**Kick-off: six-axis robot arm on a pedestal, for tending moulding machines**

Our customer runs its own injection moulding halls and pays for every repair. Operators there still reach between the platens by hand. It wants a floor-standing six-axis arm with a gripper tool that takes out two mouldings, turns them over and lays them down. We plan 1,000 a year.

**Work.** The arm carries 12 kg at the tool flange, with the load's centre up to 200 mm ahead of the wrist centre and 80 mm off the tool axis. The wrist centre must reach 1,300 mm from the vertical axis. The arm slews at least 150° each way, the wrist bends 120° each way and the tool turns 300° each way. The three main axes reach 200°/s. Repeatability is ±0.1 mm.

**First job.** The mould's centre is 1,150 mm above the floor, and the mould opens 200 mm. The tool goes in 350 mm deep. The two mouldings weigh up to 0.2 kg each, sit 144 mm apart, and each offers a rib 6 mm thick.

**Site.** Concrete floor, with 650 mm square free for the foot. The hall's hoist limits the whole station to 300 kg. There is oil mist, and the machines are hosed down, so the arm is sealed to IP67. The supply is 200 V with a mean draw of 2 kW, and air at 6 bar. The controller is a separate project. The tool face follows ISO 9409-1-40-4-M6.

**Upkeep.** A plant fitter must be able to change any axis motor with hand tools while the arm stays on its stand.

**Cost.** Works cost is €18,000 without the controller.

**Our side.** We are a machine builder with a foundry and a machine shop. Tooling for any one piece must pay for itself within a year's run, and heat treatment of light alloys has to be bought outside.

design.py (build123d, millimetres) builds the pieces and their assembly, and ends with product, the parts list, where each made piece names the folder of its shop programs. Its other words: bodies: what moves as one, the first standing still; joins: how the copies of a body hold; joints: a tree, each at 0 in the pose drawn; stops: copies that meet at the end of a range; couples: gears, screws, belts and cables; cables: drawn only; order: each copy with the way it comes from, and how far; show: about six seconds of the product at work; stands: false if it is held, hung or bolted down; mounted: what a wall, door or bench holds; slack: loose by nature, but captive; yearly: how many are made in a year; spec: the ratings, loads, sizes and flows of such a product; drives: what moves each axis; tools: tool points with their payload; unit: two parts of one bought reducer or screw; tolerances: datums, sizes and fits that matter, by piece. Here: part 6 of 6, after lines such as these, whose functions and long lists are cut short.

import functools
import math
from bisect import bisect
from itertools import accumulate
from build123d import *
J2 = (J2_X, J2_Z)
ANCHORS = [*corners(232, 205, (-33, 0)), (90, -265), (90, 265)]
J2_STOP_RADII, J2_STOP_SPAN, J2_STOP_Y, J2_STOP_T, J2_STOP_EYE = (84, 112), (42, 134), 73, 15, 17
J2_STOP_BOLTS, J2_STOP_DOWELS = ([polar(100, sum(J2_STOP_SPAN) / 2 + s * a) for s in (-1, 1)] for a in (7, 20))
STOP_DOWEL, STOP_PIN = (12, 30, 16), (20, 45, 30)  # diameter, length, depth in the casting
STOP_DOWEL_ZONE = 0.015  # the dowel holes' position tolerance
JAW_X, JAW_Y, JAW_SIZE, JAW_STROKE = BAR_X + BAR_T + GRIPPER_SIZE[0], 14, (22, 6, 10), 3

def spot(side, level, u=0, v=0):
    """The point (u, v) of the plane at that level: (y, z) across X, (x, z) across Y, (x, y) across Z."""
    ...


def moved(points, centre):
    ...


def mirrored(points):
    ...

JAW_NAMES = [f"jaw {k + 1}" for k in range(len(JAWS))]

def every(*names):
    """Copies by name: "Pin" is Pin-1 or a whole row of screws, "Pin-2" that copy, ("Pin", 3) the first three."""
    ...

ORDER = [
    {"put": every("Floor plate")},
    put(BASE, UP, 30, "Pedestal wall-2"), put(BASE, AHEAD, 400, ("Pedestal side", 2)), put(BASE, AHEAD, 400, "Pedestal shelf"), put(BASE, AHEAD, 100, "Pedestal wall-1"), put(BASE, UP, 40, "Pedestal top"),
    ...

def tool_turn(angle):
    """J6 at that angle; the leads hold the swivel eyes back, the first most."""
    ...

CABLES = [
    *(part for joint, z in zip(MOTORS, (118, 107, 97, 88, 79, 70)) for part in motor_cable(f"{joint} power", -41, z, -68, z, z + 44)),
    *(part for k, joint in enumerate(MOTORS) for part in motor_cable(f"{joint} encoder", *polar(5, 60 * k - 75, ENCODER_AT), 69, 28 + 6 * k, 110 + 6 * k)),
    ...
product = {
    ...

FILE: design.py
    # The controller stands in a cabinet of its own and ends at the main connector and the encoder socket; its rails:
    #   200 V three-phase from six servo drivers, one "power" cable each (U, V, W, earth, two brake cores):
    #     J1 8.2 A rated, 25 A peak and J2 11 A, 33 A on 1.5 mm2 and 40 A poles; J3 4 A, 12 A on 0.75 mm2 and 16 A poles;
    #     J4 1.5 A, 4.5 A on 0.5 mm2 and 16 A poles; J5 2.6 A, 8 A and J6 1.5 A, 4.5 A on 0.5 mm2 and 10 A poles.
    #   24 V, 3.2 A for the six spring-applied brakes, one output and one 10 A pole each, back by two 16 A poles; the first panel socket takes a hand release box.
    #   5 V, 0.6 A for the six absolute encoders, one "encoder" cable each (supply, serial pair, battery pair), all from the screened encoder socket.
    #   3.6 V, 0.4 mA from the battery through the battery board's six diodes, which keeps the encoders' turn counts;
    #     the board's 0.47 F carry them for ten minutes while the cell is changed.
    #   24 V, 0.5 A at the second panel socket, through the "signals" cable, the tool plug and the splitter to the grippers' reed switches.
    #   Air, 6 bar, from two valves at the controller, through the two unions to the two grippers.
    # The leads of J3 to J6, the signals and the air pass the elbow connector, whose inserts are rated as the main connector's.
    # The cabinet's breaker and each driver's fuse guard these cables; the battery's fuse lies in its holder.
    # The earth screw bonds base and pedestal, the "arm earth" lead the upper arm, and the motors' earth cores turret, elbow and forearm.
    # The stop buttons on cabinet and pendant, the guard switch and the safety-rated zone at the turret open two contactors in the 200 V rail and drop all brakes.
    # Both dowels of the J2 stop bear its blow, so both are round, and their holes are held to close positions
    "tolerances": {name: {"features": [{"at": [round(v, 3) for v in hole], "size": "H7", "position": STOP_DOWEL_ZONE} for hole in holes]} for name, holes in (
        ("Turret", [spot("Y", J2_STOP_Y - STOP_DOWEL[2] / 2, *p) for p in moved(mirrored(J2_STOP_DOWELS), J2)]), ("J2 stop block", [spot("Z", J2_STOP_T / 2, *p) for p in J2_STOP_DOWELS]))},
    "cables": CABLES,
    "order": ORDER,
    "show": [
        {"move": {"J2": -75, "J3": 55, "J5": -10}, "seconds": 1.1},
        {"move": {"J1": -65, "J2": -35, "J3": 15, "J4": 0, "J5": 15, **tool_turn(90)}, "seconds": 1.1},
        {"move": {name: -JAW_STROKE for name in JAW_NAMES}, "seconds": 0.3},
        {"move": {"J2": -125, "J3": 85, "J5": 10}, "seconds": 1},
        {"move": {"J1": 110, "J2": -45, "J3": 55, "J4": 70, "J5": -40, **tool_turn(-180)}, "seconds": 1.4},
        {"move": {"J1": 0, "J2": 0, "J3": 0, "J4": 0, "J5": 0, **tool_turn(0)}, "seconds": 1.1},
        {"move": {name: JAW_STROKE for name in JAW_NAMES}, "seconds": 0.3},
    ],
    "stands": False,
    # The anchors reach 125 into the concrete; they are drawn down to the floor only
    "mounted": every("Floor plate", ("Anchor", len(ANCHORS))),
    "spec": {"grams": 250000, "volts": 200, "watts": 2000, "ip": 67},
}
